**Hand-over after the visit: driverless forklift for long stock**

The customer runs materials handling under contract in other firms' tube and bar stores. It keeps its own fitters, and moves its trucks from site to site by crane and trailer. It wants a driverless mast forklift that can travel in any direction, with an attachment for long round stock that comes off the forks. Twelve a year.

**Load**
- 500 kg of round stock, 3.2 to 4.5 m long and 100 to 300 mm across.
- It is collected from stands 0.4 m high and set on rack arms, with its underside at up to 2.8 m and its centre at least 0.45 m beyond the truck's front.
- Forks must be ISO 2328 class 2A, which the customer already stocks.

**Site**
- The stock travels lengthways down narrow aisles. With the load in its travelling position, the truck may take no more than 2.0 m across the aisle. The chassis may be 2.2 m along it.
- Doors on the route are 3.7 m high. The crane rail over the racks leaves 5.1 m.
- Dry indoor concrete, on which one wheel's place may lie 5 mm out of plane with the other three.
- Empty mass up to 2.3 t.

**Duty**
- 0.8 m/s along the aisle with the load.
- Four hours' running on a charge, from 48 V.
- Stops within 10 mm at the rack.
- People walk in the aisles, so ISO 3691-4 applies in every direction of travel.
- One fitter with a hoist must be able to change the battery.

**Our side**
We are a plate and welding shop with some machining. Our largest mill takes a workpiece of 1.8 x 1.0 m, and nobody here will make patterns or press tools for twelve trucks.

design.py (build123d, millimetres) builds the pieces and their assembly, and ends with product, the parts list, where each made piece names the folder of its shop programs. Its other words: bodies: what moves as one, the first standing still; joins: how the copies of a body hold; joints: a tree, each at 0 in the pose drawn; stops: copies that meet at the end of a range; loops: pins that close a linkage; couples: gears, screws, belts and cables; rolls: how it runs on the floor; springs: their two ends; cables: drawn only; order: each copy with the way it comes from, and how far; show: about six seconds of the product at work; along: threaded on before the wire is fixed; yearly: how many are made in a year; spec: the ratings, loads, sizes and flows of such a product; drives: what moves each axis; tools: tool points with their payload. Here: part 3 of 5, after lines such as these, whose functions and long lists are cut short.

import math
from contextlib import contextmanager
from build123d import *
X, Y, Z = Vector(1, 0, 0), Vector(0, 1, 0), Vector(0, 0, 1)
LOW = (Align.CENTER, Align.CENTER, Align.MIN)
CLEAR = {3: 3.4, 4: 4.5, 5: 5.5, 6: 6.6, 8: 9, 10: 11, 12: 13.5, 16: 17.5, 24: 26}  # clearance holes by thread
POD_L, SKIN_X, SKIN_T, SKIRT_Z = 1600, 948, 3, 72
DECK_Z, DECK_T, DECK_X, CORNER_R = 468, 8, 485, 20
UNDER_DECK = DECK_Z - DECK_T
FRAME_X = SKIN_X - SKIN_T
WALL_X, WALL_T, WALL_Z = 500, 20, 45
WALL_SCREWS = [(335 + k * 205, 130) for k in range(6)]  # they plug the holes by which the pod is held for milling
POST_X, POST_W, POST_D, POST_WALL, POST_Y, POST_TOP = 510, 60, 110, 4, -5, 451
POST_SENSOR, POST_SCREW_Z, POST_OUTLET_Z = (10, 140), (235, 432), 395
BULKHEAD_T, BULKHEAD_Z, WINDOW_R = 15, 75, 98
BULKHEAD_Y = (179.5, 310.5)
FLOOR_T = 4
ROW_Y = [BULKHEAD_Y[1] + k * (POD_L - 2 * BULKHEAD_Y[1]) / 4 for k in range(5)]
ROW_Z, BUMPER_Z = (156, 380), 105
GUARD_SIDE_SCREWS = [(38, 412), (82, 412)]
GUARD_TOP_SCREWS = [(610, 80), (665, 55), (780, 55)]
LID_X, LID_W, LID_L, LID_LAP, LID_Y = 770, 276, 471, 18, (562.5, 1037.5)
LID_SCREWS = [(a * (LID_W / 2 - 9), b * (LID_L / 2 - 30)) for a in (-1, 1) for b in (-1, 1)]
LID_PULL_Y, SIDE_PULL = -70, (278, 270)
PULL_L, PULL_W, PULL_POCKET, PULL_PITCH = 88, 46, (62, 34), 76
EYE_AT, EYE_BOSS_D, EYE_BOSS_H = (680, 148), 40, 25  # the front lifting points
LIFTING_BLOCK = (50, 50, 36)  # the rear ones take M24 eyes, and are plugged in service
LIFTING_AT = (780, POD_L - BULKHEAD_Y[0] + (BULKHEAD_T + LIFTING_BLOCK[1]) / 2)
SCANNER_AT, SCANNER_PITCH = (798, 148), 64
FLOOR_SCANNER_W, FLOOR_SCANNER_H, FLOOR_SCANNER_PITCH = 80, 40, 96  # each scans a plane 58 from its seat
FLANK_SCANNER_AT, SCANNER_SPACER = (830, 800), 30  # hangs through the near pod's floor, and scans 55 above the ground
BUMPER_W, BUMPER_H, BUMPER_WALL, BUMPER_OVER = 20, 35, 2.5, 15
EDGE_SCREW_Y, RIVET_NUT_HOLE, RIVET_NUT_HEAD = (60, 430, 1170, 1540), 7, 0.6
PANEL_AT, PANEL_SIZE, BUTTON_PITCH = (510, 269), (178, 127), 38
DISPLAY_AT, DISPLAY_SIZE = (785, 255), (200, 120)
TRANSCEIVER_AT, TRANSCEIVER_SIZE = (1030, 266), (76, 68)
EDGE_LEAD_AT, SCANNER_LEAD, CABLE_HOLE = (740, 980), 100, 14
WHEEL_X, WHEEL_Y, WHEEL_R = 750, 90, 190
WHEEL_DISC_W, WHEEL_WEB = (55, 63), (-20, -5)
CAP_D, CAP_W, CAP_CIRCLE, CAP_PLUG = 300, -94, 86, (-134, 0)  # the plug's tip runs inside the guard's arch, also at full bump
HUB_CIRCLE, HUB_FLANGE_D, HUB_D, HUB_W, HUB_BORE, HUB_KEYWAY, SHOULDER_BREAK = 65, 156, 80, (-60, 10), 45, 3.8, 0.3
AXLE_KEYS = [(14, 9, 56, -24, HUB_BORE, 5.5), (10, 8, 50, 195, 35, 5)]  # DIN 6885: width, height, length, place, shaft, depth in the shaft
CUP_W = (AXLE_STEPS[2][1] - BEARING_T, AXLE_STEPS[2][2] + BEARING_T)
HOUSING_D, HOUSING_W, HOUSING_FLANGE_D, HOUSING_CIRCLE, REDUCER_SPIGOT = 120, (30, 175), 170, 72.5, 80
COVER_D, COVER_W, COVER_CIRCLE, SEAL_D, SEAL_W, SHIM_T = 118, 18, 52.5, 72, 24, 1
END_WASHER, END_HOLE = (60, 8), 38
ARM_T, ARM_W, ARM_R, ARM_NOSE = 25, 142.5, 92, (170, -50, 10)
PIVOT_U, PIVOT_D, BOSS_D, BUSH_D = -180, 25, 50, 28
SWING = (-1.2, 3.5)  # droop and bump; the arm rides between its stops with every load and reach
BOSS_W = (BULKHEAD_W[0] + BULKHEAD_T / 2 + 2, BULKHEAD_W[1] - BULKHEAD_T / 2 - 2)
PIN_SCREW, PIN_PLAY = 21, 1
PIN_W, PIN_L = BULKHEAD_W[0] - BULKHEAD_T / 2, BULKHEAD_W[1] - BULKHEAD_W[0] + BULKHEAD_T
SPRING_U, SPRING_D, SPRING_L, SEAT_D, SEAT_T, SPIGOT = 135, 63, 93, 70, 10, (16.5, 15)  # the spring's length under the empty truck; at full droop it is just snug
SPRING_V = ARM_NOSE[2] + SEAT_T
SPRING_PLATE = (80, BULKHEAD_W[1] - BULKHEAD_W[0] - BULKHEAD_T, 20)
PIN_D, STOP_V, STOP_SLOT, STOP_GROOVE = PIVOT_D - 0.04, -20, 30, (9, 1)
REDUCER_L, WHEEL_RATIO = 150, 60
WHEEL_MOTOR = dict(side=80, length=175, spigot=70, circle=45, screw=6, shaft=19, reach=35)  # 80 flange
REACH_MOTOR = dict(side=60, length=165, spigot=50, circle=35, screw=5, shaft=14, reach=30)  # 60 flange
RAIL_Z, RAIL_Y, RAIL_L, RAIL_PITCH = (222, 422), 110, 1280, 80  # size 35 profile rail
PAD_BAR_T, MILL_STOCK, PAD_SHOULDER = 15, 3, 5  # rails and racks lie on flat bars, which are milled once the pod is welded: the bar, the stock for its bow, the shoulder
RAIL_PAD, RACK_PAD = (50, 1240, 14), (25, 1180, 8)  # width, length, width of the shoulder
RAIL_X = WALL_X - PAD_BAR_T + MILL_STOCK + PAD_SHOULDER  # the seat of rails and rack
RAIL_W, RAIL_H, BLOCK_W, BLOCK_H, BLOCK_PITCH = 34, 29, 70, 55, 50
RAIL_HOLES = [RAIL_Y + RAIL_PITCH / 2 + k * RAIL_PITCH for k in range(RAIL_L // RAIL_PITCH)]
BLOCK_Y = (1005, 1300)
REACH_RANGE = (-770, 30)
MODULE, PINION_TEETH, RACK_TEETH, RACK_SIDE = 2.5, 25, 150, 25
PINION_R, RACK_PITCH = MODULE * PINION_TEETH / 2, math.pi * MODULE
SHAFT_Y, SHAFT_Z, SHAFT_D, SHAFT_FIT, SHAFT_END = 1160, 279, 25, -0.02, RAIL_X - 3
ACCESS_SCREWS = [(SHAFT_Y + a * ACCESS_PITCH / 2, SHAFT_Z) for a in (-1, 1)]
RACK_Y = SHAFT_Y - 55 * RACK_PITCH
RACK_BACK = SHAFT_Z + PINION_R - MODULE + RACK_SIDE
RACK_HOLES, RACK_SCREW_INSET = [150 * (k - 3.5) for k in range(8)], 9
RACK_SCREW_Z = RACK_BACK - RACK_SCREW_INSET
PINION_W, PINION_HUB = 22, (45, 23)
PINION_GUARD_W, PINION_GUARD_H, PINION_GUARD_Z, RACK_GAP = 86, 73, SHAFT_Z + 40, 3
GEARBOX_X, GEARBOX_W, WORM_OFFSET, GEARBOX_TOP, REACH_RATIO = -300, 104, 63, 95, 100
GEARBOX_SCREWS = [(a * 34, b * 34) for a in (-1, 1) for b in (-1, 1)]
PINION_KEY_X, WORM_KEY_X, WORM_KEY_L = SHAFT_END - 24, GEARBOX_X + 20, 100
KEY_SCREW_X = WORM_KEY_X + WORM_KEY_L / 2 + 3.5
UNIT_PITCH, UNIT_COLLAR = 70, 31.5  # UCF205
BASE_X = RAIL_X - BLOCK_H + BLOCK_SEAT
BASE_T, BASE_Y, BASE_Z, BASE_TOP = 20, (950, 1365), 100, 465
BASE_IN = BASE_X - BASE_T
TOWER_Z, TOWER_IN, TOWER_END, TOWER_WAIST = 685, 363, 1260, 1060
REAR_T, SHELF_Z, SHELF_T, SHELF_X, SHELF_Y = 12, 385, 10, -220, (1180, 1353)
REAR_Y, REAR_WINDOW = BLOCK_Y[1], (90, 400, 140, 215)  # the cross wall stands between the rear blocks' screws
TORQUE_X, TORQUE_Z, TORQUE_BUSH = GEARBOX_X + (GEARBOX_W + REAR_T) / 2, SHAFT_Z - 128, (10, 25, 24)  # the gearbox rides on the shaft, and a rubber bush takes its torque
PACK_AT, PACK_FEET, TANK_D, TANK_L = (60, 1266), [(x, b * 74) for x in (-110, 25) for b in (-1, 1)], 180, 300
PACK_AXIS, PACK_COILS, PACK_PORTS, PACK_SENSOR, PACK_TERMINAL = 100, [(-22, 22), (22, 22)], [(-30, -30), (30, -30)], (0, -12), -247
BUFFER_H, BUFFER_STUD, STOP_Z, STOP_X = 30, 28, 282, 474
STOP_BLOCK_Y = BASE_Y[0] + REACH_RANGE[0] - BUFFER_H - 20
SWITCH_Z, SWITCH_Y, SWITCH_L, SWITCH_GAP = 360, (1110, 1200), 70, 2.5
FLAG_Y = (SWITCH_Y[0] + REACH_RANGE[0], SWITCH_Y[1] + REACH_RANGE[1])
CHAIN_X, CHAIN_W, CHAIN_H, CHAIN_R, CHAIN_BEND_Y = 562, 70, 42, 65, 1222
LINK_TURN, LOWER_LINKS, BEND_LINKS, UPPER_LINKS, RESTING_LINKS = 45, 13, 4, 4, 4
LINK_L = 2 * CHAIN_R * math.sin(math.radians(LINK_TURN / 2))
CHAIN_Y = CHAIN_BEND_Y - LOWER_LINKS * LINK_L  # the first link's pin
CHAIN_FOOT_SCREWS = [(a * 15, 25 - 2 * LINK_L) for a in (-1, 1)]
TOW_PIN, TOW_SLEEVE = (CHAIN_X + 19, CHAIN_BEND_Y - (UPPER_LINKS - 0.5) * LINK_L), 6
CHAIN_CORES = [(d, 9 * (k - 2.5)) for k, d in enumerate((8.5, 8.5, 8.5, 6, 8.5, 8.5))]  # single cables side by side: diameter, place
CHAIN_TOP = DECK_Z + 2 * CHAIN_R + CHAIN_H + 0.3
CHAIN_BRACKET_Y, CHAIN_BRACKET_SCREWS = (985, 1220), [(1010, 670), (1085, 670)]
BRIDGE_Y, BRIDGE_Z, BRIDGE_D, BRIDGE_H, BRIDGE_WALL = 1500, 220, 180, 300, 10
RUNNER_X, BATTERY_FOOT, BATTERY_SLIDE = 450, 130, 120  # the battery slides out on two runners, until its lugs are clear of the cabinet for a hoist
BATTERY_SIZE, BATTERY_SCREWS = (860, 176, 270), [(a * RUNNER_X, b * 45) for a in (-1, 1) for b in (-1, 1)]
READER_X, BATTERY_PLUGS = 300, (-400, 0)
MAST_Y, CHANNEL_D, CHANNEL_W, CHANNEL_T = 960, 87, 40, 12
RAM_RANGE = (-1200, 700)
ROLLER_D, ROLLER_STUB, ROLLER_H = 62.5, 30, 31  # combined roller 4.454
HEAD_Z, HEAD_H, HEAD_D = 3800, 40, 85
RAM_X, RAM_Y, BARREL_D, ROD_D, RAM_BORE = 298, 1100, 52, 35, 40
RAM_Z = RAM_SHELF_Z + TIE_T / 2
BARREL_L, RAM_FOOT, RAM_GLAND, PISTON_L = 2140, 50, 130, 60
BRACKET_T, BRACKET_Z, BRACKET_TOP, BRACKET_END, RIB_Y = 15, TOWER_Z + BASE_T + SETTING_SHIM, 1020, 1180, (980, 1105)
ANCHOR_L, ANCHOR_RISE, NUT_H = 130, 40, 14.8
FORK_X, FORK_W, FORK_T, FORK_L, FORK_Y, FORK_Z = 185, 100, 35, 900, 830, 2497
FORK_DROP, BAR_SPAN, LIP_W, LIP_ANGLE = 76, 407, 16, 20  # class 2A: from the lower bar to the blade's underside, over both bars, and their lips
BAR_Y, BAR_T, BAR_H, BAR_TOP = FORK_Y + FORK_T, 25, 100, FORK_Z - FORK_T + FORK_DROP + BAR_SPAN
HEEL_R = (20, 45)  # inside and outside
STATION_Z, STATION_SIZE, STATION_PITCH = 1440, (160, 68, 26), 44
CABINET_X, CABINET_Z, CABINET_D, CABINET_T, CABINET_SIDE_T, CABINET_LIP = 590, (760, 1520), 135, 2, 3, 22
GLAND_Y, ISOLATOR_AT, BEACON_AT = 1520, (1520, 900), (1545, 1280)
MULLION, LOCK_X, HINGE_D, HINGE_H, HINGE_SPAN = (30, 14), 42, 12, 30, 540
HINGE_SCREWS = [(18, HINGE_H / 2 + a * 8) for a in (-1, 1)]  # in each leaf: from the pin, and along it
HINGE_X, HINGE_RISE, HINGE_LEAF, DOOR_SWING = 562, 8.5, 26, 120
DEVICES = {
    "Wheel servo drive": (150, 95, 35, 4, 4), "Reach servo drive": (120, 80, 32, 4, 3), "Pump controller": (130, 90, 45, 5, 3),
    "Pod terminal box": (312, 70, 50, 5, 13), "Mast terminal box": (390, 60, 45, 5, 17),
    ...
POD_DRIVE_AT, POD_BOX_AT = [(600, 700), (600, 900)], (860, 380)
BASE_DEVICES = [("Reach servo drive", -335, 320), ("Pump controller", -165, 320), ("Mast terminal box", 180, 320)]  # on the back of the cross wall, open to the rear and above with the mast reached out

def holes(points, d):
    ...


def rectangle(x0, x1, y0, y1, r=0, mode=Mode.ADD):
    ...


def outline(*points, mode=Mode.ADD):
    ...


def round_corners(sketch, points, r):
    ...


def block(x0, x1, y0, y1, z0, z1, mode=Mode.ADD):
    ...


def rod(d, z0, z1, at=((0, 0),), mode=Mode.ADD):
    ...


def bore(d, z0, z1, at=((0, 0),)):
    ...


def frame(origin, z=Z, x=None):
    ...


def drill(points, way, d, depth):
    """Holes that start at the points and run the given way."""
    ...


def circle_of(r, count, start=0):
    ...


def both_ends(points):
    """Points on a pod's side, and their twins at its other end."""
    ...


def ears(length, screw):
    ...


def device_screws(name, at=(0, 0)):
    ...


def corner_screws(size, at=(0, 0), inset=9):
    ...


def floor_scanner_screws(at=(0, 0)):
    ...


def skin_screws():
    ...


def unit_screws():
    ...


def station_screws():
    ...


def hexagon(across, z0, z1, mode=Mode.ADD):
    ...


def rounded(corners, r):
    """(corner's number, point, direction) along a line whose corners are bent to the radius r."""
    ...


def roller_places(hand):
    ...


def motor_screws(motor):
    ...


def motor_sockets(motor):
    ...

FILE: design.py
def make_rack():
    """Along x, about a tooth's middle; the pitch line lies on y = 0, the teeth point to -y, and it seats on z = 0."""
    lean, half = math.tan(math.radians(20)), RACK_PITCH / 4 - 0.05
    teeth = [(k * RACK_PITCH + s * (half + y * lean), y) for k in range(-RACK_TEETH // 2, RACK_TEETH // 2 + 1) for s, y in ((-1, 1.25 * MODULE), (-1, -MODULE), (1, -MODULE), (1, 1.25 * MODULE))]
    with BuildPart() as rack:
        with BuildSketch():
            outline(*teeth, (teeth[-1][0], RACK_SIDE - MODULE), (teeth[0][0], RACK_SIDE - MODULE))
        extrude(amount=RACK_SIDE)
        with Locations(*[(x, RACK_SCREW_Z - SHAFT_Z - PINION_R, RACK_SIDE) for x in RACK_HOLES]):
            CounterBoreHole(3.5, 5.5, 7)
    return rack.part


def make_pinion():
    """A gap faces +x, over the keyway; the teeth lie on z = 0 and the hub beyond them."""
    base = PINION_R * math.cos(math.radians(20))
    involute = lambda r: math.tan(a := math.acos(min(base / r, 1))) - a
    radii = [PINION_R - 1.25 * MODULE, base, PINION_R - 0.8, PINION_R + 0.4, PINION_R + 1.5, PINION_R + MODULE]
    flank = [(r, (RACK_PITCH / 4 - 0.05) / PINION_R + involute(PINION_R) - involute(r)) for r in radii]
    tooth = [(r, -a) for r, a in flank] + flank[::-1]
    with BuildPart() as pinion:
        with BuildSketch():
            outline(*[(r * math.cos(t := a + (2 * k + 1) * math.pi / PINION_TEETH), r * math.sin(t)) for k in range(PINION_TEETH) for r, a in tooth])
        extrude(amount=PINION_W)
        rod(PINION_HUB[0], PINION_W, PINION_W + PINION_HUB[1])
        bore(SHAFT_D, 0, 60)
        block(0, 15.8, -4, 4, 0, 60, Mode.SUBTRACT)
        drill([(-PINION_HUB[0] / 2, 0, PINION_W + 13)], X, 6, 11)
    return pinion.part


def make_bearing_unit():
    with BuildPart() as housing:
        with BuildSketch():
            RectangleRounded(95, 95, 12.5)
            holes(corner_screws((UNIT_PITCH, UNIT_PITCH), inset=0), 12)
        extrude(amount=14)
        rod(66, 14, 27)
        bore(33.8, 0, 27)
        bore(44.2, 9.9, 22.1)
    return housing.part


def make_bearing_unit_insert():
    with BuildPart() as insert:
        rod(33.7, 1.7, 35.8)
        rod(44, 10, 22)
        bore(SHAFT_D, 0, 40)
        drill([(-17, 0, UNIT_COLLAR)], X, 6, 6)
    return insert.part


def worm_axis():
    return frame((0, -WORM_OFFSET, 0), X, Y)


def make_worm_gearbox():
    """The hollow shaft lies along z, and the worm along x, with the motor's flange at +x."""
    with BuildPart() as case:
        with BuildSketch():
            rectangle(-72, 72, -WORM_OFFSET - 42, 70, 14)
        extrude(amount=GEARBOX_W / 2, both=True)
        block(72, GEARBOX_TOP, -WORM_OFFSET - 33, -WORM_OFFSET + 33, -33, 33)
        bore(40.1, -60, 60)
        bore(90.2, -15.1, 15.1)
        drill([(-60.1, -WORM_OFFSET, 0)], X, 35.1, 200)
        drill([(GEARBOX_TOP, -WORM_OFFSET, 0)], -X, REACH_MOTOR["spigot"], 4)
        drill([(GEARBOX_TOP, y - WORM_OFFSET, z) for y, z in motor_screws(REACH_MOTOR)], -X, 5, 14)
        bore(8, GEARBOX_W / 2 - 16, GEARBOX_W / 2, GEARBOX_SCREWS)
    return case.part


def make_worm_wheel():
    with BuildPart() as wheel:
        rod(40, -GEARBOX_W / 2 + 1, GEARBOX_W / 2 - 1)
        rod(90, -15, 15)
        bore(SHAFT_D, -60, 60)
        block(0, 15.8, -4, 4, -60, 60, Mode.SUBTRACT)
    return wheel.part


def make_worm():
    with BuildPart() as worm:
        rod(35, -60, GEARBOX_TOP - 6)
        bore(REACH_MOTOR["shaft"], GEARBOX_TOP - REACH_MOTOR["reach"] - 2, GEARBOX_TOP)
    return worm.part


def chain_link(outer, start, end):
    """Along y between its pins; it bends toward +z until its shoulders meet. Outer links have the eyes, inner links the pins."""
    h, wedge, cheek = CHAIN_H / 2, CHAIN_H / 2 * math.tan(math.radians(LINK_TURN / 2)) + 0.05, CHAIN_W / 2 - (1.7 if outer else 5.3)
    across = lambda x: [Pos(s * x, y, 0) * Rot(0, 90, 0) for s in (-1, 1) for y in (start, end)]
    with BuildPart() as link:
        with BuildSketch(Plane.YZ):
            outline((start + 0.05, -h), (end - 0.05, -h), (end - 0.05, 0), (end - wedge, h), (start + wedge, h), (start + 0.05, 0))
            holes([(start, 0), (end, 0)], 24.4)
        extrude(amount=CHAIN_W / 2, both=True)
        with Locations(*across(cheek)):
            Cylinder(12, 3.4)
        for s in (-1, 1):
            block(s * cheek - 1.7, s * cheek + 1.7, start, end, -11, 11)
        with Locations(*across(CHAIN_W / 2 - 3)):
            Cylinder(4.05 if outer else 4, 6, mode=Mode.SUBTRACT if outer else Mode.ADD)
        inside = CHAIN_W / 2 - 7
        block(-inside, inside, start - h, end + h, 5 - h, h - 5, Mode.SUBTRACT)
        block(-inside, inside, start - h, start + 15, -h, h, Mode.SUBTRACT)
        block(-inside, inside, start + LINK_L - 15, end + h, -h, h, Mode.SUBTRACT)
    return link.part


def make_outer_chain_link():
    return chain_link(True, 0, LINK_L)


def make_inner_chain_link():
    return chain_link(False, 0, LINK_L)


def strain_relief(y):
    """A clamp across an end link that grips each cable."""
    block(7 - CHAIN_W / 2, CHAIN_W / 2 - 7, y, y + 10, -16, 16)
    for d, x in CHAIN_CORES:
        drill([(x, y, 0)], Y, d, 10)


def make_chain_foot():
    with BuildPart() as foot:
        add(chain_link(False, -2 * LINK_L, 0))
        block(7 - CHAIN_W / 2, CHAIN_W / 2 - 7, -2 * LINK_L, 0, 0, CHAIN_H, Mode.SUBTRACT)
        bore(CLEAR[6], -CHAIN_H, 0, CHAIN_FOOT_SCREWS)
        strain_relief(-14)
    return foot.part


def make_chain_tow_link():
    with BuildPart() as link:
        add(chain_link(True, 0, LINK_L))
        bore(8.3, -CHAIN_H, 0, [(TOW_PIN[0] - CHAIN_X, LINK_L / 2)])
        strain_relief(LINK_L - 12)
    return link.part


# ---------------------------------------------------------------- Bought units: lift
def make_roller_stub():
    """Its shoulder seats on z = 0; the side roller stands out of its cover."""
    with BuildPart() as stub:
        rod(ROLLER_STUB, -CHANNEL_T, 0)
        rod(42, 0, 7.9)
        rod(36, 7.9, 28.1)
        rod(42, 28.1, 29.5)
        with Locations(Location((0, 0, ROLLER_H - 10.2), (90, 0, 0))):
            Cylinder(10, 12)
    return stub.part


def make_roller_ring():
    with BuildPart() as ring:
        rod(ROLLER_D, 8, 28)
        chamfer(ring.edges().filter_by(GeomType.CIRCLE), 2)
        bore(36.1, 8, 28)
    return ring.part


def make_ram_barrel():
    with BuildPart() as barrel:
        rod(BARREL_D, 0, BARREL_L)
        bore(RAM_BORE, RAM_FOOT, RAM_FOOT + RAM_RANGE[1] - RAM_RANGE[0] + PISTON_L)
        bore(ROD_D + 0.1, BARREL_L - RAM_GLAND, BARREL_L)
        bore(16, 0, 22)
        drill([(BARREL_D / 2, 0, 36)], -X, 16.66, 16)  # G3/8
        drill([(BARREL_D / 2, 0, 36)], -X, 8, BARREL_D / 2 + 4)
        bore(8, 36, RAM_FOOT)
    return barrel.part


def rod_length():
    return HEAD_Z - RAM_Z - RAM_FOOT + RAM_RANGE[0]


def make_ram_rod():
    """Its end bears on z = 0, with the piston below."""
    with BuildPart() as ram:
        rod(ROD_D, -rod_length(), 0)
        rod(RAM_BORE - 0.1, -rod_length(), PISTON_L - rod_length())
        bore(16, -30, 0)
    return ram.part


def make_burst_valve():
    with BuildPart() as valve:
        rod(16.66, -12, 0)
        hexagon(22, 0, 22)
        bore(8, -12, 22)
    return valve.part


def make_chain_anchor():
    """Its thread points to -z from the eye."""
    with BuildPart() as anchor:
        rod(16, -ANCHOR_L, 0)
        block(-12, 12, -10, 10, 0, 36)
        for x in (-5, 5):
            block(x - 2.6, x + 2.6, -10, 10, 14, 36, Mode.SUBTRACT)
    return anchor.part


def make_power_pack():
    """Along x: motor, valve block with its coils and a port for the pressure transducer, tank; its foot lies on z = 0."""
    axis = PACK_AXIS
    with BuildPart() as pack:
        block(-130, 130, -85, 85, 0, 8)
        block(-45, 45, -45, 45, 8, axis + 65)
        with Locations(frame((-45, 0, axis), -X)):
            Cylinder(64, 230, align=LOW)
        with Locations(frame((45, 0, axis), X)):
            Cylinder(TANK_D / 2, TANK_L, align=LOW)
        rod(36, axis + 65, axis + 115, PACK_COILS)
        rod(20, axis + 65, axis + 90, PACK_PORTS)
        bore(13.16, axis + 50, axis + 65, [PACK_SENSOR])  # G1/4
        with Locations(frame((0, 45, axis + 35), Y)):
            Cylinder(14, 24, align=LOW)  # knob of the manual lowering valve
        rod(44, axis + 70, axis + 112, [(280, 0)])  # filler with breather
        block(PACK_TERMINAL - 15, PACK_TERMINAL + 15, -22, 22, axis + 50, axis + 78)
        bore(CLEAR[8], 0, 8, PACK_FEET)
    return pack.part


def make_pressure_transducer():
    with BuildPart() as transducer:
        rod(13.16, -12, 0)  # G1/4
        hexagon(19, 0, 8)
        rod(19, 8, 45)
    return transducer.part

def make_fork():
    """Sketched from the inside of the heel, with y to the rear; its hooks and drop are to ISO 2328 class 2A."""
    top, low, back = BAR_TOP - FORK_Z, BAR_TOP - BAR_SPAN - FORK_Z - 1, FORK_T + LIP_W
    lip = 13 * math.tan(math.radians(LIP_ANGLE))
    with BuildPart() as fork:
        with BuildSketch(Plane.YZ) as sketch:
            outline((-FORK_L, 0), (0, 0), (0, top + 20), (FORK_T, top + 20), (FORK_T, -FORK_T), (-520, -FORK_T), (-FORK_L, -10))
            round_corners(sketch, [(0, 0)], HEEL_R[0])
            round_corners(sketch, [(FORK_T, -FORK_T)], HEEL_R[1])
        extrude(amount=FORK_W / 2, both=True)
        with BuildSketch(Plane.YZ):
            for z, s in ((top, 1), (low, -1)):
                outline((FORK_T, z), (back, z), (back + lip, z - s * 13), (back + 26, z - s * 13), (back + 26, z + s * 20), (back + 14, z + s * 32), (FORK_T, z + s * 32))
        extrude(amount=FORK_W / 2 - 10, both=True)
        bore(16.2, top - 13, top + 32, [(0, FORK_T + 8.5)])
    return fork.part


def make_fork_pin():
    """It is drawn out of the bar's notch by its bow."""
    with BuildPart() as pin:
        rod(16, -12, 32)
        rod(26, 32, 38)
        with BuildSketch(Plane.XZ):
            rectangle(-42, 42, 38, 72, 12)
            rectangle(-30, 30, 46, 62, 6, Mode.SUBTRACT)
        extrude(amount=6, both=True)
    return pin.part


# ---------------------------------------------------------------- Bought units: electrics and fittings
def socket_places(name):
    length, width, height, _, count = DEVICES[name]
    return [Vector((k + 0.5 - count / 2) * length / count, -width / 2 - 8, height / 2) for k in range(count)]


def make_device(name):
    length, width, height, screw, count = DEVICES[name]
    with BuildPart() as device:
        with BuildSketch():
            RectangleRounded(length + 6 * screw + 2, width, 3)
            holes(ears(length, screw), CLEAR[screw])
        extrude(amount=3)
        with BuildSketch():
            RectangleRounded(length, width, 3)
        extrude(amount=height)
        with Locations(*[p + Y * 4 for p in socket_places(name)]):
            Box(min(26, length / count - 2), 8, min(18, height - 4))
        if name == "Radio":
            rod(10, height, 90, [(length / 2 - 8, 0), (0, 0)])  # aerials
    return device.part


def make_battery():
    length, width, height = BATTERY_SIZE
    with BuildPart() as battery:
        block(-RUNNER_X - 20, RUNNER_X + 20, -BATTERY_FOOT / 2, BATTERY_FOOT / 2, 0, 5)
        with BuildSketch():
            RectangleRounded(length, width, 8)
        extrude(amount=height)
        for s in (-1, 1):
            block(s * (length / 2 - 2), s * (length / 2 + 6), -28, 28, height - 60, height + 45)  # lifting lugs
            drill([(s * (length / 2 - 2), 0, height + 20)], X * s, 25, 8)
            block(s * 200, s * 320, width / 2 - 25, width / 2, 150, 190, Mode.SUBTRACT)  # grips
        for x in BATTERY_PLUGS:
            block(x - 25, x + 25, GLAND_Y - BRIDGE_Y - 18, GLAND_Y - BRIDGE_Y + 18, height, height + 25)  # keyed plugs: load and charge
        bore(CLEAR[10], 0, 5, BATTERY_SCREWS)
    return battery.part


def make_flush_pull():
    with BuildPart() as pull:
        with BuildSketch():
            RectangleRounded(PULL_L, PULL_W, 5)
            holes([(a * PULL_PITCH / 2, 0) for a in (-1, 1)], CLEAR[3])
        extrude(amount=2.5)
        with BuildSketch():
            RectangleRounded(*PULL_POCKET, 4)
        extrude(amount=-12)
        block(-27, 27, -12, 6, -10, 3, Mode.SUBTRACT)
    return pull.part


def make_safety_edge():
    """Along z, under the bumper tube: an aluminium rail with a hollow rubber nose; x is outward."""
    with BuildPart() as edge:
        with BuildSketch():
            rectangle(-8, 14, -4, 0)
            rectangle(12, 37, -22, 0, 8)
            rectangle(12, 22, -10, 0)
            holes([(27, -11)], 12)
        extrude(amount=POD_L / 2 + BUMPER_OVER, both=True)
        drill([(0, 0, y - POD_L / 2) for y in EDGE_SCREW_Y], -Y, CLEAR[5], 4)
    return edge.part


def panel_unit(size, height):
    with BuildPart() as unit:
        with BuildSketch():
            RectangleRounded(*size, 4)
        extrude(amount=height)
        block(-12, 12, -9, 9, -14, 0)
        with Locations(*[(x, y, height) for x, y in corner_screws(size)]):
            CounterBoreHole(CLEAR[3] / 2, 3.3, height - 5)
    return unit.part


def make_display():
    with BuildPart() as display:
        add(panel_unit(DISPLAY_SIZE, 14))
        block(-DISPLAY_SIZE[0] / 2, DISPLAY_SIZE[0] / 2, DISPLAY_SIZE[1] / 2 - 3, DISPLAY_SIZE[1] / 2, 14, 28)  # hood
        for y in (-22, 22):
            block(-62, 62, y - 14, y + 14, 12, 14, Mode.SUBTRACT)
    return display.part


def make_display_window():
    with BuildPart() as window:
        block(-62, 62, -14, 14, 0, 2)
    return window.part


def make_transceiver():
    return panel_unit(TRANSCEIVER_SIZE, 20)


def make_panel_button(d, head, deep):
    with BuildPart() as button:
        rod(head, 0, 2)
        rod(d, -deep, 0)
        bore(0.7 * d, -4, 2)
    return button.part


def make_button_cap(d, height):
    with BuildPart() as cap:
        rod(d, 0, height)
        fillet(cap.edges().sort_by(Axis.Z)[-1], d / 8)
    return cap.part


def make_isolator_block():
    with BuildPart() as body:
        block(-30, 30, -35, 35, -50, 0)
        bore(22, -17, 0)
    return body.part


def make_isolator_knob():
    with BuildPart() as knob:
        rod(15.4, 0, 8)
        block(-26, 26, -8, 8, 8, 30)
    return knob.part


def make_stop_station():
    """Along x on z = 0, with room for selector, stop button and start button."""
    length, width, height = STATION_SIZE
    with BuildPart() as station:
        with BuildSketch():
            RectangleRounded(length, width, 5)
        extrude(amount=height)
        bore(22, height - 8, height, [(k * STATION_PITCH, 0) for k in (-1, 0, 1)])
        with Locations(*[(z - STATION_Z, 0, height) for z in station_screws()]):
            CounterBoreHole(CLEAR[4] / 2, 4.2, height - 5)
    return station.part


def make_station_button(head, height):
    with BuildPart() as button:
        rod(22, -8, 0)
        rod(27, 0, height - 8)
        rod(head, height - 8, height)
        fillet(button.edges().sort_by(Axis.Z)[-1], 4)
    return button.part


def make_scanner(side, pitch, height, screw):
    """A laser scanner's base, with two ears."""
    with BuildPart() as scanner:
        with BuildSketch():
            RectangleRounded(pitch + 14, side, 5)
            holes([(a * pitch / 2, 0) for a in (-1, 1)], CLEAR[screw])
        extrude(amount=4)
        with BuildSketch():
            RectangleRounded(side, side, 6)
        extrude(amount=height)
    return scanner.part


def make_scanner_window(d, height):
    with BuildPart() as window:
        Cone(d / 2 - 3, d / 2, height - 6, align=LOW)
        rod(d, height - 6, height)
    return window.part


def make_light_sensor():
    with BuildPart() as sensor:
        with BuildSketch():
            SlotOverall(48, 22)
        extrude(amount=14)
        with Locations((-16, 0, 14), (16, 0, 14)):
            CounterBoreHole(CLEAR[4] / 2, 4.2, 9)
    return sensor.part


def make_barrel_switch():
    """Its M12 barrel looks along +z from z = 0."""
    with BuildPart() as switch:
        rod(12, -SWITCH_L, 0)
    return switch.part


def make_wire_encoder():
    with BuildPart() as encoder:
        with BuildSketch():
            RectangleRounded(102, 60, 3)
            holes(ears(70, 5), CLEAR[5])
        extrude(amount=4)
        block(-35, 35, -33, 33, 0, 52)
        for y in (-20, -7, 7, 20):
            block(-35, 35, y - 1.5, y + 1.5, 50, 52, Mode.SUBTRACT)
    return encoder.part


def make_stereo_camera():
    """Stands on z = 0 and looks along -y, with its lenses one over the other."""
    with BuildPart() as camera:
        with BuildSketch():
            RectangleRounded(132, 44, 3)
            holes(ears(100, 5), CLEAR[5])
        extrude(amount=4)
        block(-50, 50, -22, 22, 0, 210)
        drill([(0, -22, z) for z in (50, 170)], Y, 28, 3)
    return camera.part


def make_hinge_pin_half(side):
    """Its leaf lies on the hinge post, and its lug stops the door."""
    with BuildPart() as half:
        rod(HINGE_D, -HINGE_H, 0)
        block(side, side * 5, -HINGE_RISE, 0, -HINGE_H, 0)
        block(side, side * HINGE_LEAF, -HINGE_RISE, 4 - HINGE_RISE, -HINGE_H, 0)
        with Locations(Rot(0, 0, 90 + side * (90 - DOOR_SWING))):
            block(0, 18, side * (HINGE_RISE - CABINET_T), -side * 3, -HINGE_H, 0)
        rod(7, 0, 22)
        drill([(side * u, -HINGE_RISE, -z) for u, z in HINGE_SCREWS], Y, CLEAR[5], 4)
    return half.part


def make_hinge_socket_half(side):
    with BuildPart() as half:
        rod(HINGE_D, 0, HINGE_H)
        block(-side, -side * HINGE_LEAF, CABINET_T - HINGE_RISE, CABINET_T + 4 - HINGE_RISE, 0, HINGE_H)
        bore(7.2, 0, 24)
        drill([(-side * u, CABINET_T - HINGE_RISE, z) for u, z in HINGE_SCREWS], Y, CLEAR[5], 4)
    return half.part


def make_cable_bush():
    with BuildPart() as bush:
        rod(CABLE_HOLE, -9, 0)
        rod(CABLE_HOLE + 4, 0, 1.5)
        bore(9, -9, 1.5)
    return bush.part


def make_lock_barrel():
    with BuildPart() as barrel:
        rod(19, -16, 0)
        block(-10, 10, -8, 8, -16, 0, Mode.INTERSECT)
        rod(23, 0, 2.5)
        bore(13.1, -16, 2.5)
        bore(16.1, 0.9, 2.5)
    return barrel.part


def make_lock_plug():
    with BuildPart() as plug:
        rod(13, -16.1, 1)
        rod(16, 1, 2.5)
        block(-1.2, 1.2, -4, 4, -10, 3, Mode.SUBTRACT)
        block(-4, 4, -4, 4, -18.1, -16.1)
        bore(4, -18.1, -11)
    return plug.part


def make_lock_cam():
    with BuildPart() as cam:
        with BuildSketch():
            rectangle(-8, 35, -8, 8, 3)
            Rectangle(8, 8, mode=Mode.SUBTRACT)
        extrude(amount=2)
    return cam.part


# ---------------------------------------------------------------- Where each copy goes, in the order of assembly
PLACES, BODIES, JOINS, ORDER, CABLES = {}, {"chassis": []}, [], [], []
JOINTS, COUPLES, LOOPS, STOPS, SPRINGS, DRIVES, TYRES = [], [], [], [], [], [], []
open_steps, open_bodies = [ORDER], ["chassis"]
SIDES = {1: "near", -1: "far"}


def listed(v):
    return [round(c, 4) + 0.0 for c in Vector(v)]


def flat(origin, u, v):
    """A plate whose sketch has its x along u and its y along v."""
    return frame(origin, u.cross(v), u)


def place(name, *locations):
    known = PLACES.setdefault(name, [])
    names = [f"{name}-{len(known) + k + 1}" for k in range(len(locations))]
    known += locations
    BODIES.setdefault(open_bodies[-1], []).extend(names)
    return names


def join(names, to, how):
    JOINS.extend([name, other, how] for name in names for other in to)


def step(names, way=None, travel=60, **more):
    if isinstance(way, list):
        more["path"] = [listed(move) for move in way if move.length]
    elif way is not None:
        more.update({"from": listed(way), "travel": travel})
    open_steps[-1].append({"put": list(names), **more})
    return names


def put(name, locations, way=None, travel=60, **joins):
    """One step: the copies come from the given way, and are joined to the copies named."""
    names = step(place(name, *(locations if isinstance(locations, list) else [locations])), way, travel)
    for how, to in joins.items():
        join(names, to, how)
    return names


def screws(kind, d, length, heads, way, then=None, dry=False):
    """then: the moves that lead on out of a closed room. Screws are locked, but stay dry in ABS and PC and under a lock nut."""
    return put(f"{kind} M{d}x{length}" + " with thread lock" * (not dry), [frame(p, way) for p in heads], [way * (length + 5), *then] if then else way, length + 5)


def points_on(location, points, z):
    return [(location * Pos(x, y, z)).position for x, y in points]


def normal(location):
    return Plane(location).z_dir


@contextmanager
def on(body):
    open_bodies.append(body)
    yield
    open_bodies.pop()


@contextmanager
def group(name):
    open_steps[-1].append({"group": name, "steps": []})
    open_steps.append(open_steps[-1][-1]["steps"])
    yield
    open_steps.pop()


def hinge(name, parent, at, axis, **more):
    JOINTS.append({"name": name, "type": "hinge", "on": parent, "moves": name, "at": listed(at), "axis": listed(axis), **more})


def device(name, location, length, then=None):
    """Screws a bought box down; gives the mouths of its sockets, each with the way that its lead leaves."""
    way = normal(location)
    put(name, location, [way * 5, *then] if then else way, DEVICES[name][2] + 10)
    screws("Cap screw", DEVICES[name][3], length, points_on(location, device_screws(name), 3), way, then)
    return [((location * Pos(p)).position, -Plane(location).y_dir) for p in socket_places(name)]


def course(parts, r):
    """(body, point, direction) along corners that are bent to the radius r; a body's name among them carries those that follow."""
    corners, bodies, body = [], [], "chassis"
    for part in parts:
        if isinstance(part, str):
            body = part
        else:
            corners.append(part)
            bodies.append(body)
    return [(bodies[k], p, way) for k, p, way in rounded(corners, r)]


def cable(d, line, finish="black rubber"):
    CABLES.append({"d": d, "finish": finish, "through": [[body, listed(p), listed(way)] for body, p, way in line]})


def run(d, *parts, finish="black rubber", bend=3.5):
    cable(d, course(parts, bend * d), finish)


def beside(line, across, place):
    """A core's line in a loom, without twist. place gives its offsets, across and up, at a distance along the loom."""
    moved, distance = [], 0
    for (_, last, before), (body, p, way) in zip([line[0], *line], line):
        if before.cross(way).length > 1e-6:
            across = across.rotate(Axis((0, 0, 0), before.cross(way)), before.get_angle(way))
        distance += (p - last).length
        u, v = place(distance)
        moved.append((body, p + across * u + way.cross(across) * v, way))
    return moved


def pair(d, across, *parts):
    """Plus and minus as two single cables, side by side."""
    for s, finish in ((1, "red rubber"), (-1, "black rubber")):
        cable(d, beside(course(parts, 3.6 * d), across, lambda _: (s * (d / 2 + 0.1), 0)), finish)


def core(d, head, line, tail, finish):
    """One cable of a loom: along corners of its own into the loom's first straight, and out of its last."""
    before, after = course([*head, line[0][1], line[1][1]], 3.5 * d), course([line[-1][0], line[-2][1], line[-1][1], *tail], 3.5 * d)
    cable(d, before[:-1] + line[1:-1] + after[1:], finish)


def lead(socket, length):
    return [socket[0], socket[0] + socket[1] * length]


def floor_scanner(seat, way):
    step(place("Floor scanner", seat) + place("Floor scanner window", seat * Pos(0, 0, FLOOR_SCANNER_H)), way, 100)


def safety_edge(bumper, underside):
    """On rivet nuts under a bumper's tube."""
    seats = [(underside * Pos(0, 0, y - POD_L / 2)).position for y in EDGE_SCREW_Y]
    put("Rivet nut", [frame(p, -Z) for p in seats], -Z, 20, crimp=bumper)
    put("Safety edge", underside * Pos(0, -RIVET_NUT_HEAD, 0), -Z, 30)
    screws("Button screw", 5, 16, [p - Z * (RIVET_NUT_HEAD + 4) for p in seats], -Z)


# ---- Pods
def pod_frame(s):
    out, side, wall_x = X * s, SIDES[s].capitalize(), s * (WALL_X + WALL_T / 2)
    wall = put(f"{side} pod wall", flat((wall_x, 0, 0), Y, Z))
    pad = lambda size, y, shoulder, way: flat(Vector(s * (WALL_X - PAD_BAR_T / 2), y, shoulder) + way * (size[0] / 2 - size[2]), way, -out)
    put("Rail pad", [pad(RAIL_PAD, RAIL_Y + RAIL_L / 2, z - RAIL_W / 2, Z) for z in RAIL_Z], -out, weld=wall)  # stitch welds along both edges
    put("Rack pad", pad(RACK_PAD, RACK_Y, RACK_BACK, -Z), -out, weld=wall)
    post = put("Pod post", frame((s * POST_X, POST_Y + POST_D / 2, WALL_Z), Z, out), -Y, weld=wall)
    put("Post cap", Pos(s * POST_X, POST_Y + POST_D / 2, POST_TOP + POST_WALL / 2), Z, weld=post)
    bulkheads = put("Bulkhead", [flat((s * WHEEL_X, y, WHEEL_R), out, Z) for y in (*BULKHEAD_Y, *[POD_L - y for y in BULKHEAD_Y])], out, weld=wall)
    for y, ends in ((sum(BULKHEAD_Y) / 2, bulkheads[:2]), (POD_L - sum(BULKHEAD_Y) / 2, bulkheads[2:])):
        x, z = s * (WHEEL_X + SPRING_U), WHEEL_R + SPRING_V + SPRING_L + SEAT_T
        plate = put("Spring plate", Pos(x, y, z + SPRING_PLATE[2] / 2), out, 150, weld=ends)
        put("Spring seat", frame((x, WHEEL_Y + ARM_W if y < POD_L / 2 else POD_L - WHEEL_Y - ARM_W, z), -Z), -Z, 300, weld=plate)
    floor = put(f"{side} pod floor", flat((0, 0, BULKHEAD_Z + FLOOR_T / 2), out, Y), -Z, weld=wall + bulkheads[1::2])
    put("Bottom angle", flat((s * FRAME_X, POD_L / 2, BULKHEAD_Z), -out, Z), out, 80, weld=floor + bulkheads[1::2])
    angle = put("Top angle", flat((s * FRAME_X, POD_L / 2, UNDER_DECK), -out, -Z), out, 80, weld=bulkheads)
    with group(f"{SIDES[s]} deck"):
        plate = put(f"{side} deck", flat((0, 0, UNDER_DECK + DECK_T / 2), out, Y))
        put("Eye bolt boss", Pos(s * EYE_AT[0], EYE_AT[1], UNDER_DECK - EYE_BOSS_H), -Z, weld=plate)
        lifting = put("Lifting block", Pos(s * LIFTING_AT[0], LIFTING_AT[1], UNDER_DECK - LIFTING_BLOCK[2]), -Z, weld=plate)
    step([f"@{SIDES[s]} deck"], Z)
    join(plate, wall + angle + bulkheads, "weld")  # from inside the pod; the seam behind the skin stays unwelded
    join(lifting, bulkheads[2:3], "weld")
    put("Stop block", flat((s * STOP_X, STOP_BLOCK_Y + BASE_T / 2, STOP_Z), out, Z), -out, weld=wall)
    if s > 0:
        put("Switch flag", [flat((WALL_X - BASE_T / 2, y, SWITCH_Z), Y, Z) for y in FLAG_Y], -X, weld=wall)
    put("Cable bush", frame((s * (POST_X + POST_W / 2), POST_Y + POST_D / 2, POST_OUTLET_Z), out), out, 20, press=post)
    put("Cable bush", Pos(s * EDGE_LEAD_AT[0], EDGE_LEAD_AT[1], BULKHEAD_Z + FLOOR_T), [Z * 120, out * 250], press=floor)
    if s > 0:
        put("Cable bush", Pos(SCANNER_AT[0], SCANNER_AT[1] + SCANNER_LEAD, DECK_Z), Z, 20, press=plate)


def pod_guides(s):
    inward = -X * s
    for z in RAIL_Z:
        put("Profile rail", frame((s * RAIL_X, RAIL_Y + RAIL_L / 2, z), inward, Y), inward)
        screws("Cap screw", 8, 40, [(s * (RAIL_X - RAIL_H + 12), y, z) for y in RAIL_HOLES], inward)
    put("Rack", flat((s * RAIL_X, RACK_Y, SHAFT_Z + PINION_R), -Y * s, Z), inward)
    screws("Cap screw", 6, 40, [(s * (RAIL_X - RACK_SIDE + 7), RACK_Y + y, RACK_SCREW_Z) for y in RACK_HOLES], inward)
    screws("Button screw", 6, 12, [(s * WALL_X, y, z) for y, z in WALL_SCREWS], inward)
    put("Rubber buffer", frame((s * STOP_X, STOP_BLOCK_Y + BASE_T, STOP_Z), Y), Y, 35)
    put("Nut M8", frame((s * STOP_X, STOP_BLOCK_Y, STOP_Z), -Y, Z), [-Y * 10, inward * 60])
    with on("base"):
        for y in BLOCK_Y:
            put("Rail block", [frame((s * RAIL_X, y, z), inward, Y) for z in RAIL_Z], Y, POD_L + 80 - y)


# ---- Mast base with the reach drive
def mast_base():
    floor = put("Base floor", Pos(0, 0, BASE_Z + BASE_T / 2))
    rear = put("Base rear", flat((0, REAR_Y, 0), X, Z), Z, weld=floor)
    put("Torque lug", flat((TORQUE_X - (TORQUE_BUSH[2] + BRACKET_T) / 2, SHAFT_Y, 0), Y, Z), Z, weld=floor)
    shelf = put("Pump shelf", Pos(0, 0, SHELF_Z - SHELF_T / 2), Z, weld=rear)
    for s in SIDES:
        side = put(f"{SIDES[s].capitalize()} base side", flat((s * (BASE_X - BASE_T / 2), 0, 0), Y, Z), X * s, weld=floor + rear + shelf * (s > 0))
        ribs = put("Tower rib", [flat((0, y, 0), X * s, Z) for y in (BASE_Y[0] + BRACKET_T / 2, TOWER_WAIST - BRACKET_T / 2)], Z, 600, weld=side + floor)
        put("Tower cap", flat((0, 0, TOWER_Z + BASE_T / 2), X * s, Y), Z, weld=side + ribs)
        put("Stop lug", flat((s * STOP_X, BASE_Y[0] + BASE_T / 2, STOP_Z), X * s, Z), X * s, weld=side)
        put("Pinion guard", frame((s * BASE_X, SHAFT_Y, PINION_GUARD_Z), -Z, X * s), X * s, weld=side)
    return {name: device(name, flat((x, REAR_Y + REAR_T / 2, z), -X, Z), 12)[::-1] for name, x, z in BASE_DEVICES}


def servo(name, location, rotor, driven, way, then=None):
    """A motor on its gearing; gives its sockets for power and for the encoder."""
    motor = WHEEL_MOTOR if name == "Wheel motor" else REACH_MOTOR
    case = place(name, location)
    with on(rotor):
        shaft = place(f"{name} rotor", location)
    step(case + shaft, way)
    join(shaft, driven, "press")  # the gearing's own clamping hub grips the shaft
    screws("Cap screw", motor["screw"], 20, points_on(location, motor_screws(motor), 8), normal(location), then)
    return case + shaft, [((location * Pos(p)).position, Plane(location).y_dir) for p in motor_sockets(motor)]


def shaft_key(x):
    return frame((x, SHAFT_Y, SHAFT_Z + SHAFT_D / 2 - 4), X, Z)


def reach_drive():
    box, centre = frame((GEARBOX_X, SHAFT_Y, SHAFT_Z), X, Z), Vector(0, SHAFT_Y, SHAFT_Z)
    for s in SIDES:
        seat = frame(centre + X * s * BASE_IN, -X * s, Y)
        housing = place("Bearing unit", seat)
        with on("cross shaft"):
            step(housing + place("Bearing unit insert", seat), [-X * s * 80, -Y * 400])
        screws("Cap screw", 10, 30, [(s * (BASE_IN - 14), y, z) for y, z in unit_screws()], -X * s, [-X * s * 50, -Y * 400])
    eye = Vector(TORQUE_X, SHAFT_Y, TORQUE_Z)
    with group("reach gearbox"):
        case = place("Worm gearbox", box)
        with on("cross shaft"):
            wheel = place("Worm wheel", box)
        with on("reach rotor"):
            worm = place("Worm", box * worm_axis())
        step(case + wheel + worm)
        arm = put("Torque arm", flat(centre + X * TORQUE_X, Y, Z), X)
        screws("Cap screw", 8, 25, points_on(box, GEARBOX_SCREWS, GEARBOX_W / 2 + REAR_T), X)
        put("Torque bush", frame(eye - X * TORQUE_BUSH[2] / 2, X), X, 30, press=arm)
    step(["@reach gearbox"], Z, 500)
    with on("cross shaft"):
        put("Cross shaft", frame(centre, X, Z), X, 2 * SHAFT_END + 20)
        for s in SIDES:
            screws("Set screw", 6, 6, [centre + X * s * (BASE_IN - UNIT_COLLAR) - Y * (SHAFT_D / 2 + 6)], -Y, [-Y * 70, -X * s * 60, -Y * 200])
        put("Key 8x7x100", shaft_key(WORM_KEY_X), [X * WORM_KEY_L, Z * 8, -Y * 300])
        screws("Cap screw", 4, 8, [shaft_key(KEY_SCREW_X).position], Z, [-Y * 300])
    screws("Cap screw", 10, 40, [eye + X * TORQUE_BUSH[2] / 2], X, [-Y * 300])  # last, once the shaft has aligned the gearbox
    top = (box * worm_axis() * Pos(0, 0, GEARBOX_TOP)).position
    motor, sockets = servo("Reach motor", frame(top, Z, X), "reach rotor", worm, [Z * 300])
    put("Reach switch", [frame((WALL_X - BASE_T - SWITCH_GAP, y, SWITCH_Z), X) for y in SWITCH_Y], X, 80)
    put("Switch nut", [frame((BASE_IN, y, SWITCH_Z), -X, Y) for y in SWITCH_Y], [-X * 90, -Y * 400])
    JOINTS.append({"name": "reach", "type": "slide", "on": "chassis", "moves": "base", "at": [0, sum(BLOCK_Y) / 2, sum(RAIL_Z) / 2], "axis": [0, 1, 0], "range": list(REACH_RANGE)})
    hinge("cross shaft", "base", centre, X)
    hinge("reach rotor", "base", top, Z)
    COUPLES.append({"follows": "cross shaft", "drive": "reach", "ratio": math.degrees(1 / PINION_R), "between": ["Pinion-1", "Rack-1"]})
    COUPLES.append({"follows": "reach rotor", "drive": "cross shaft", "ratio": REACH_RATIO, "between": worm + wheel, "unit": True})
    DRIVES.append({"joint": "reach", "by": motor, "rated": 2000, "peak": 4000, "speed": 98, "brake": True})
    STOPS.extend([{"joint": "reach", "at": REACH_RANGE[0], "between": ["Stop lug-1", "Rubber buffer-1"]}, {"joint": "reach", "at": REACH_RANGE[1], "between": ["Tower cap-1", "Rubber buffer-3"]}])
    return sockets


def reach_pinion(s):
    """It goes in through the pod, and is renewed that way with the side skin off; so is the cross shaft, which frees gearbox and bearings."""
    out, end = X * s, Vector(s * SHAFT_END, SHAFT_Y, SHAFT_Z)
    through_pod = out * (SKIN_X - BASE_X)
    with on("cross shaft"):
        put("Key 8x7x32", shaft_key(s * PINION_KEY_X), [Z * 8, through_pod])
        put("Pinion", frame(end, -out, Z), [through_pod])
        screws("Set screw", 6, 10, [end - out * (PINION_W + 13) - Z * PINION_HUB[0] / 2], -Z, [-Z * 200])
    put("Access cover", flat((s * (WALL_X + WALL_T + SKIN_T / 2), SHAFT_Y, SHAFT_Z), Y, Z), [through_pod])
    screws("Cap screw", 5, 12, [(s * (WALL_X + WALL_T + SKIN_T), y, z) for y, z in ACCESS_SCREWS], out, [through_pod])


# ---- Energy chain
def chain_pose(rolled):
    """The reach, and the turn at each link's pin, when the bend has rolled forward by so many links."""
    def path(t):
        a = min(max(t / CHAIN_R, 0), math.pi)
        return Vector(CHAIN_R * math.sin(a) + (t - a * CHAIN_R) * math.cos(a), CHAIN_R * (1 - math.cos(a)))

    t = (rolled - LOWER_LINKS) * LINK_L
    pins = [path(t)]
    for _ in range(LOWER_LINKS + BEND_LINKS + UPPER_LINKS):
        for _ in range(12):
            t += LINK_L - (path(t) - pins[-1]).length
        pins.append(path(t))
    headings = [0, *[math.degrees(math.atan2(abs((b - a).Y), (b - a).X)) for a, b in zip(pins, pins[1:])]]
    return (pins[-1] - pins[0]).X - (LOWER_LINKS - UPPER_LINKS) * LINK_L, [b - a for a, b in zip(headings, headings[1:])]


def energy_chain():
    """Gives each link's body and place."""
    pin, parent, links, turns = Pos(CHAIN_X, CHAIN_Y, DECK_Z + CHAIN_H / 2), "chassis", [], chain_pose(0)[1]
    names = place("Chain foot", pin)
    for k, turn in enumerate(turns):
        pin, body = pin * Rot(turn, 0, 0), "chassis" if k < RESTING_LINKS else f"link {k}"
        with on(body):
            names += place("Chain tow link" if k == len(turns) - 1 else "Inner chain link" if k % 2 else "Outer chain link", pin)
        if body != "chassis":
            hinge(body, parent, pin.position, X, range=[round(-turn, 2), round(LINK_TURN - turn, 2)], limp=True)
        links.append((body, pin))
        pin, parent = pin * Pos(0, LINK_L, 0), body
    step(names, X, 100)
    screws("Button screw", 6, 12, [(CHAIN_X + x, CHAIN_Y + y, DECK_Z + 5) for x, y in CHAIN_FOOT_SCREWS], Z)
    with on("base"):
        put("Tow sleeve", Pos(*TOW_PIN, CHAIN_TOP - TOW_SLEEVE), Z)
        put("Chain bracket", Pos(BASE_X, 0, CHAIN_TOP), X, 180)
        screws("Button screw", 8, 16, [(BASE_X + FLOOR_T, y, z) for y, z in CHAIN_BRACKET_SCREWS], X)
        screws("Button screw", 6, 20, [(*TOW_PIN, CHAIN_TOP + FLOOR_T)], Z)
        put("Nut M6", frame((*TOW_PIN, CHAIN_TOP - TOW_SLEEVE), -Z, Y), [-Z * 13, Y * LINK_L / 2, -Z * 60, X * 100])
    LOOPS.append({"between": [parent, "base"], "at": listed((*TOW_PIN, CHAIN_TOP - TOW_SLEEVE / 2)), "axis": [0, 0, 1]})
    return links


def reach_moves(links):
    rest = chain_pose(0)[1]
    return [{"move": {"reach": round(reach, 3), **{f"link {k}": round(turns[k] - rest[k], 3) for k in range(RESTING_LINKS, len(turns))}}, "seconds": 0.04, "steady": True}
            for reach, turns in map(chain_pose, links)]

# ---- Wheel modules
def wheel_module(s, end):
    """end is 1 at the front and -1 at the rear."""
    name, inward, out = f"{SIDES[s]} {'front' if end > 0 else 'rear'}", Y * end, X * s
    arm, wheel, rotor = f"{name} arm", f"{name} wheel", f"{name} rotor"
    centre = Vector(s * WHEEL_X, POD_L / 2 - end * (POD_L / 2 - WHEEL_Y), WHEEL_R)
    at = lambda u, v, w: centre + out * u + Z * v + inward * w
    fixed = lambda w: frame(at(0, 0, w), inward, Z.cross(inward))
    turning = lambda w: frame(at(0, 0, w), inward, -Z) * Rot(0, 0, 30 * (s < 0 < end))
    key = lambda k: turning(AXLE_KEYS[k][3]) * Pos(AXLE_KEYS[k][4] / 2 - AXLE_KEYS[k][5], 0, 0)
    key_way, hatch = Plane(turning(0)).x_dir, lambda travel: [inward * travel, Z * 420]

    spring = put("Front wheel spring" if end > 0 else "Wheel spring", Pos(at(SPRING_U, SPRING_V, ARM_W)), -Z, 350)
    with on(arm):
        with group(arm):
            plate = put("Swing arm", flat(at(0, 0, ARM_W), out, Z))
            boss = put("Pivot boss", frame(at(PIVOT_U, 0, BOSS_W[0]), inward), inward, 100, weld=plate)
            put("Spring seat", Pos(at(SPRING_U, ARM_NOSE[2], ARM_W)), Z, weld=plate)
            for w, way in zip(BOSS_W, (-inward, inward)):
                put("Pivot bush", frame(at(PIVOT_U, 0, w), way), way, 30, press=boss)
        step([f"@{arm}"], -Z, 300)
    pin = put("Pivot pin", frame(at(PIVOT_U, 0, PIN_W), inward, Z.cross(inward)), -inward, 260)
    screws("Button screw", 6, 16, [at(PIVOT_U, PIN_SCREW, PIN_W - 5)], -inward)
    put("Circlip", frame(at(PIVOT_U, 0, PIN_W + PIN_L + PIN_PLAY + 0.05), inward), inward, 20, snap=pin)
    with on(arm):
        stop = put("Stop pin", frame(at(SPRING_U, STOP_V, PIN_W), inward), -inward, 260)
        screws("Set screw", 8, 20, [at(SPRING_U + PIN_D / 2 - STOP_GROOVE[1] + 20, STOP_V, ARM_W)], out)
        with group(f"{name} cartridge"):
            put("Bearing housing", fixed(0))
            back = frame(at(0, 0, CUP_W[1]), -inward)
            put("Taper bearing cup", back, -inward, 140)
            with on(wheel):
                with group(f"{name} axle"):
                    axle = put("Axle", turning(0))
                    put("Taper bearing cone", fixed(CUP_W[0]), -inward, 130, press=axle)
                    put("Taper bearing cone", back, inward, 100, press=axle)
                    put("Key 10x8x50", key(1), key_way, 40)
                step([f"@{name} axle"], -inward, 210)
            put("Taper bearing cup", fixed(CUP_W[0]), -inward, 130)
            put("Bearing shim", fixed(CUP_W[0] - SHIM_T), -inward, 110)
            with group(f"{name} cover"):
                cover = put("Bearing cover", fixed(0))
                put("Shaft seal", fixed(SEAL_W), inward, 25, press=cover)
            step([f"@{name} cover"], -inward, 110)
            screws("Cap screw", 6, 25, points_on(fixed(COVER_W), circle_of(COVER_CIRCLE, 4, 45), 0), -inward)
            with on(wheel):
                put("Key 14x9x56", key(0), key_way, 80)
        step([f"@{name} cartridge"], hatch(325))
        reducer = place("Planetary reducer", fixed(HOUSING_W[1]))
        with on(wheel):
            output = place("Reducer output", turning(HOUSING_W[1]))
        with on(rotor):
            sun = place("Reducer input", fixed(HOUSING_W[1]))
        step(reducer + output + sun, hatch(100))
        screws("Cap screw", 10, 55, points_on(fixed(HOUSING_W[1]), circle_of(HOUSING_CIRCLE, 6, 30), 12), inward, hatch(155))
        motor, sockets = servo("Wheel motor", fixed(HOUSING_W[1] + REDUCER_L), rotor, sun, hatch(45), hatch(175))
    with on(wheel):
        put("Wheel hub", turning(0), -inward, 130)
        put("End washer", turning(HUB_W[0] - END_WASHER[1] / 2), -inward)
        screws("Hexagon bolt", 16, 35, [at(0, 0, HUB_W[0] - END_WASHER[1])], -inward)
        hand = "Right" if s == end else "Left"
        body = place(f"{hand} Mecanum wheel", turning(0))
        rollers = place(f"{hand} Mecanum roller", *[turning(0) * p for p in roller_places(s * end)])  # each roller spins freely on its pin
        step(body + rollers, -inward, 200)
        screws("Cap screw", 12, 30, points_on(turning(WHEEL_WEB[0]), circle_of(HUB_CIRCLE, 8, 22.5), 0), -inward)
    along = lambda y: centre.Y + end * (y - WHEEL_Y)
    with group(f"{name} guard"):
        guard = put(f"{hand} wheel guard", fixed(-WHEEL_Y))
        put("Clinch nut", [frame((s * x, along(y), UNDER_DECK - SKIN_T), -Z) for x, y in GUARD_TOP_SCREWS], -Z, 20, press=guard)
    step([f"@{name} guard"], -inward, 200)
    screws("Button screw", 6, 16, [(s * x, along(y), DECK_Z) for x, y in GUARD_TOP_SCREWS], Z)
    screws("Button screw", 6, 12, [(s * SKIN_X, along(y), z) for y, z in GUARD_SIDE_SCREWS], out)
    with on(wheel):
        put("Cap spacer", [turning(CAP_W) * Pos(x, y, 0) for x, y in circle_of(CAP_CIRCLE, 4, 45)], -inward)
        put("Hub cap", turning(CAP_W), -inward)
        screws("Button screw", 8, 45, points_on(turning(CAP_W - SKIN_T), circle_of(CAP_CIRCLE, 4, 45), 0), -inward)
        screws("Button screw", 5, 10, points_on(turning(CAP_W - SKIN_T), [CAP_PLUG], 0), -inward)

    bulkhead = f"Bulkhead-{4 * (s < 0) + 3 - end}"
    hinge(arm, "chassis", at(PIVOT_U, 0, ARM_W), out.cross(Z), range=list(SWING))  # it droops to its stop only over a dip, or when the truck is hoisted
    hinge(wheel, arm, centre, Y)
    hinge(rotor, arm, centre, Y)
    STOPS.extend({"joint": arm, "at": angle, "between": [stop[0], bulkhead]} for angle in SWING)  # the pin bears in the slots of both bulkheads
    SPRINGS.append({"copy": spring[0], "from": [arm, listed(at(SPRING_U, SPRING_V, ARM_W))], "to": ["chassis", listed(at(SPRING_U, SPRING_V + SPRING_L, ARM_W))]})
    COUPLES.append({"follows": rotor, "drive": wheel, "ratio": WHEEL_RATIO, "between": sun + output, "unit": True})
    DRIVES.append({"joint": wheel, "by": motor, "rated": 120, "peak": 250, "speed": 300, "brake": True})
    TYRES.append([wheel, *rollers])
    return arm, sockets


def pod_electrics(s):
    """Terminal box and drives; gives their sockets."""
    box = device("Pod terminal box", flat((s * (WALL_X + WALL_T), *POD_BOX_AT), Y * s, Z), 12, [X * s * 60, -Z * 100, X * s * 450])
    drives = [device("Wheel servo drive", flat((s * x, y, BULKHEAD_Z + FLOOR_T), Y * s, -X * s), 8, [Z * 120, X * s * 450]) for x, y in POD_DRIVE_AT]
    if s > 0:
        floor, (x, y) = BULKHEAD_Z + FLOOR_T, FLANK_SCANNER_AT
        put("Scanner spacer", [Pos(*at, floor) for at in floor_scanner_screws(FLANK_SCANNER_AT)], [Z * 120, X * 200])
        floor_scanner(frame((x, y, floor + SCANNER_SPACER + 4), -Z, Y), [Z * 160, X * 200])
        screws("Cap screw", 5, 40, [(*at, floor + SCANNER_SPACER + 4) for at in floor_scanner_screws(FLANK_SCANNER_AT)], Z, [Z * 80, X * 200])
    by_y = lambda sockets: sorted(sockets, key=lambda socket: socket[0].Y)
    return by_y(box), [by_y(drive) for drive in drives]


def pull(location):
    put("Flush pull", location, normal(location), 20)
    screws("Button screw", 3, 6, points_on(location, [(a * PULL_PITCH / 2, 0) for a in (-1, 1)], 2.5), normal(location))


def pod_outside(s):
    out = X * s
    with group(f"{SIDES[s]} skin"):
        put(f"{SIDES[s].capitalize()} side skin", flat((s * (SKIN_X - SKIN_T / 2), 0, 0), Y, Z))
        for y, z in both_ends([SIDE_PULL]):
            pull(frame((s * SKIN_X, y, z), out, Z))
        if s > 0:
            panel, display, transceiver = [flat((SKIN_X, *at), Y, Z) for at in (PANEL_AT, DISPLAY_AT, TRANSCEIVER_AT)]
            plate = put("Button plate", panel * Pos(0, 0, SKIN_T / 2), X)
            screws("Button screw", 3, 6, points_on(panel, corner_screws(PANEL_SIZE), SKIN_T), X)
            for k in (-1, 0, 1):
                seat = panel * Pos(k * BUTTON_PITCH, 0, SKIN_T)
                step(place("Panel button", seat) + place("Panel button cap", seat * Pos(0, 0, -4)), X, 40)
                put("Panel button nut", seat * Pos(0, 0, -SKIN_T - 3), -X, 40)
            step(place("Display", display) + place("Display window", *[display * Pos(0, y, 12) for y in (-22, 22)]), X, 30)
            put("Transceiver", transceiver, X, 30)
            screws("Cap screw", 3, 8, points_on(display, corner_screws(DISPLAY_SIZE), 5) + points_on(transceiver, corner_screws(TRANSCEIVER_SIZE), 5), X, dry=True)
    step([f"@{SIDES[s]} skin"], out)
    screws("Button screw", 6, 12, [(s * SKIN_X, y, z) for y, z in skin_screws()], out)
    tube = flat((s * (SKIN_X + BUMPER_W / 2), POD_L / 2, BUMPER_Z), out, Z)
    with group(f"{SIDES[s]} bumper"):
        safety_edge(put("Bumper tube", tube), tube * Pos(0, -BUMPER_H / 2, 0))
    step([f"@{SIDES[s]} bumper"], out)
    screws("Cap screw", 6, 16, [(s * (SKIN_X + BUMPER_WALL), y, BUMPER_Z) for y in ROW_Y], out)
    for y in LID_Y:
        lid = flat((s * LID_X, y, DECK_Z + SKIN_T / 2), out, Y)
        with group(f"{SIDES[s]} lid at {y:.0f}"):
            put("Lid", lid)
            pull(Pos(s * LID_X, y + LID_PULL_Y, DECK_Z + SKIN_T))
        step([f"@{SIDES[s]} lid at {y:.0f}"], Z, 30)
        screws("Button screw", 5, 10, [(s * (LID_X + a), y + b, DECK_Z + SKIN_T) for a, b in LID_SCREWS], Z)
    put("Eye bolt", Pos(s * EYE_AT[0], EYE_AT[1], DECK_Z) * Rot(0, 0, 45 * s), Z, 35)
    screws("Hexagon bolt", 24, 30, [(s * LIFTING_AT[0], LIFTING_AT[1], DECK_Z)], Z, dry=True)
    if s > 0:
        scanner = Pos(*SCANNER_AT, DECK_Z)
        step(place("Safety scanner", scanner) + place("Safety scanner window", scanner * Pos(0, 0, 24)), Z)
        screws("Button screw", 5, 10, points_on(scanner, [(a * SCANNER_PITCH / 2, 0) for a in (-1, 1)], 4), Z)
    x = s * (POST_X + POST_SENSOR[0])
    put("Post strip", flat((x, POST_Y - SKIN_T / 2, 0), X, Z), -Y)
    screws("Button screw", 4, 8, [(x, POST_Y - SKIN_T, z) for z in POST_SCREW_Z], -Y)
    put("Light sensor", frame((x, POST_Y, POST_SENSOR[1]), -Y, Z), -Y)
    screws("Cap screw", 4, 10, [(x, POST_Y - 5, POST_SENSOR[1] + a * 16) for a in (-1, 1)], -Y, dry=True)
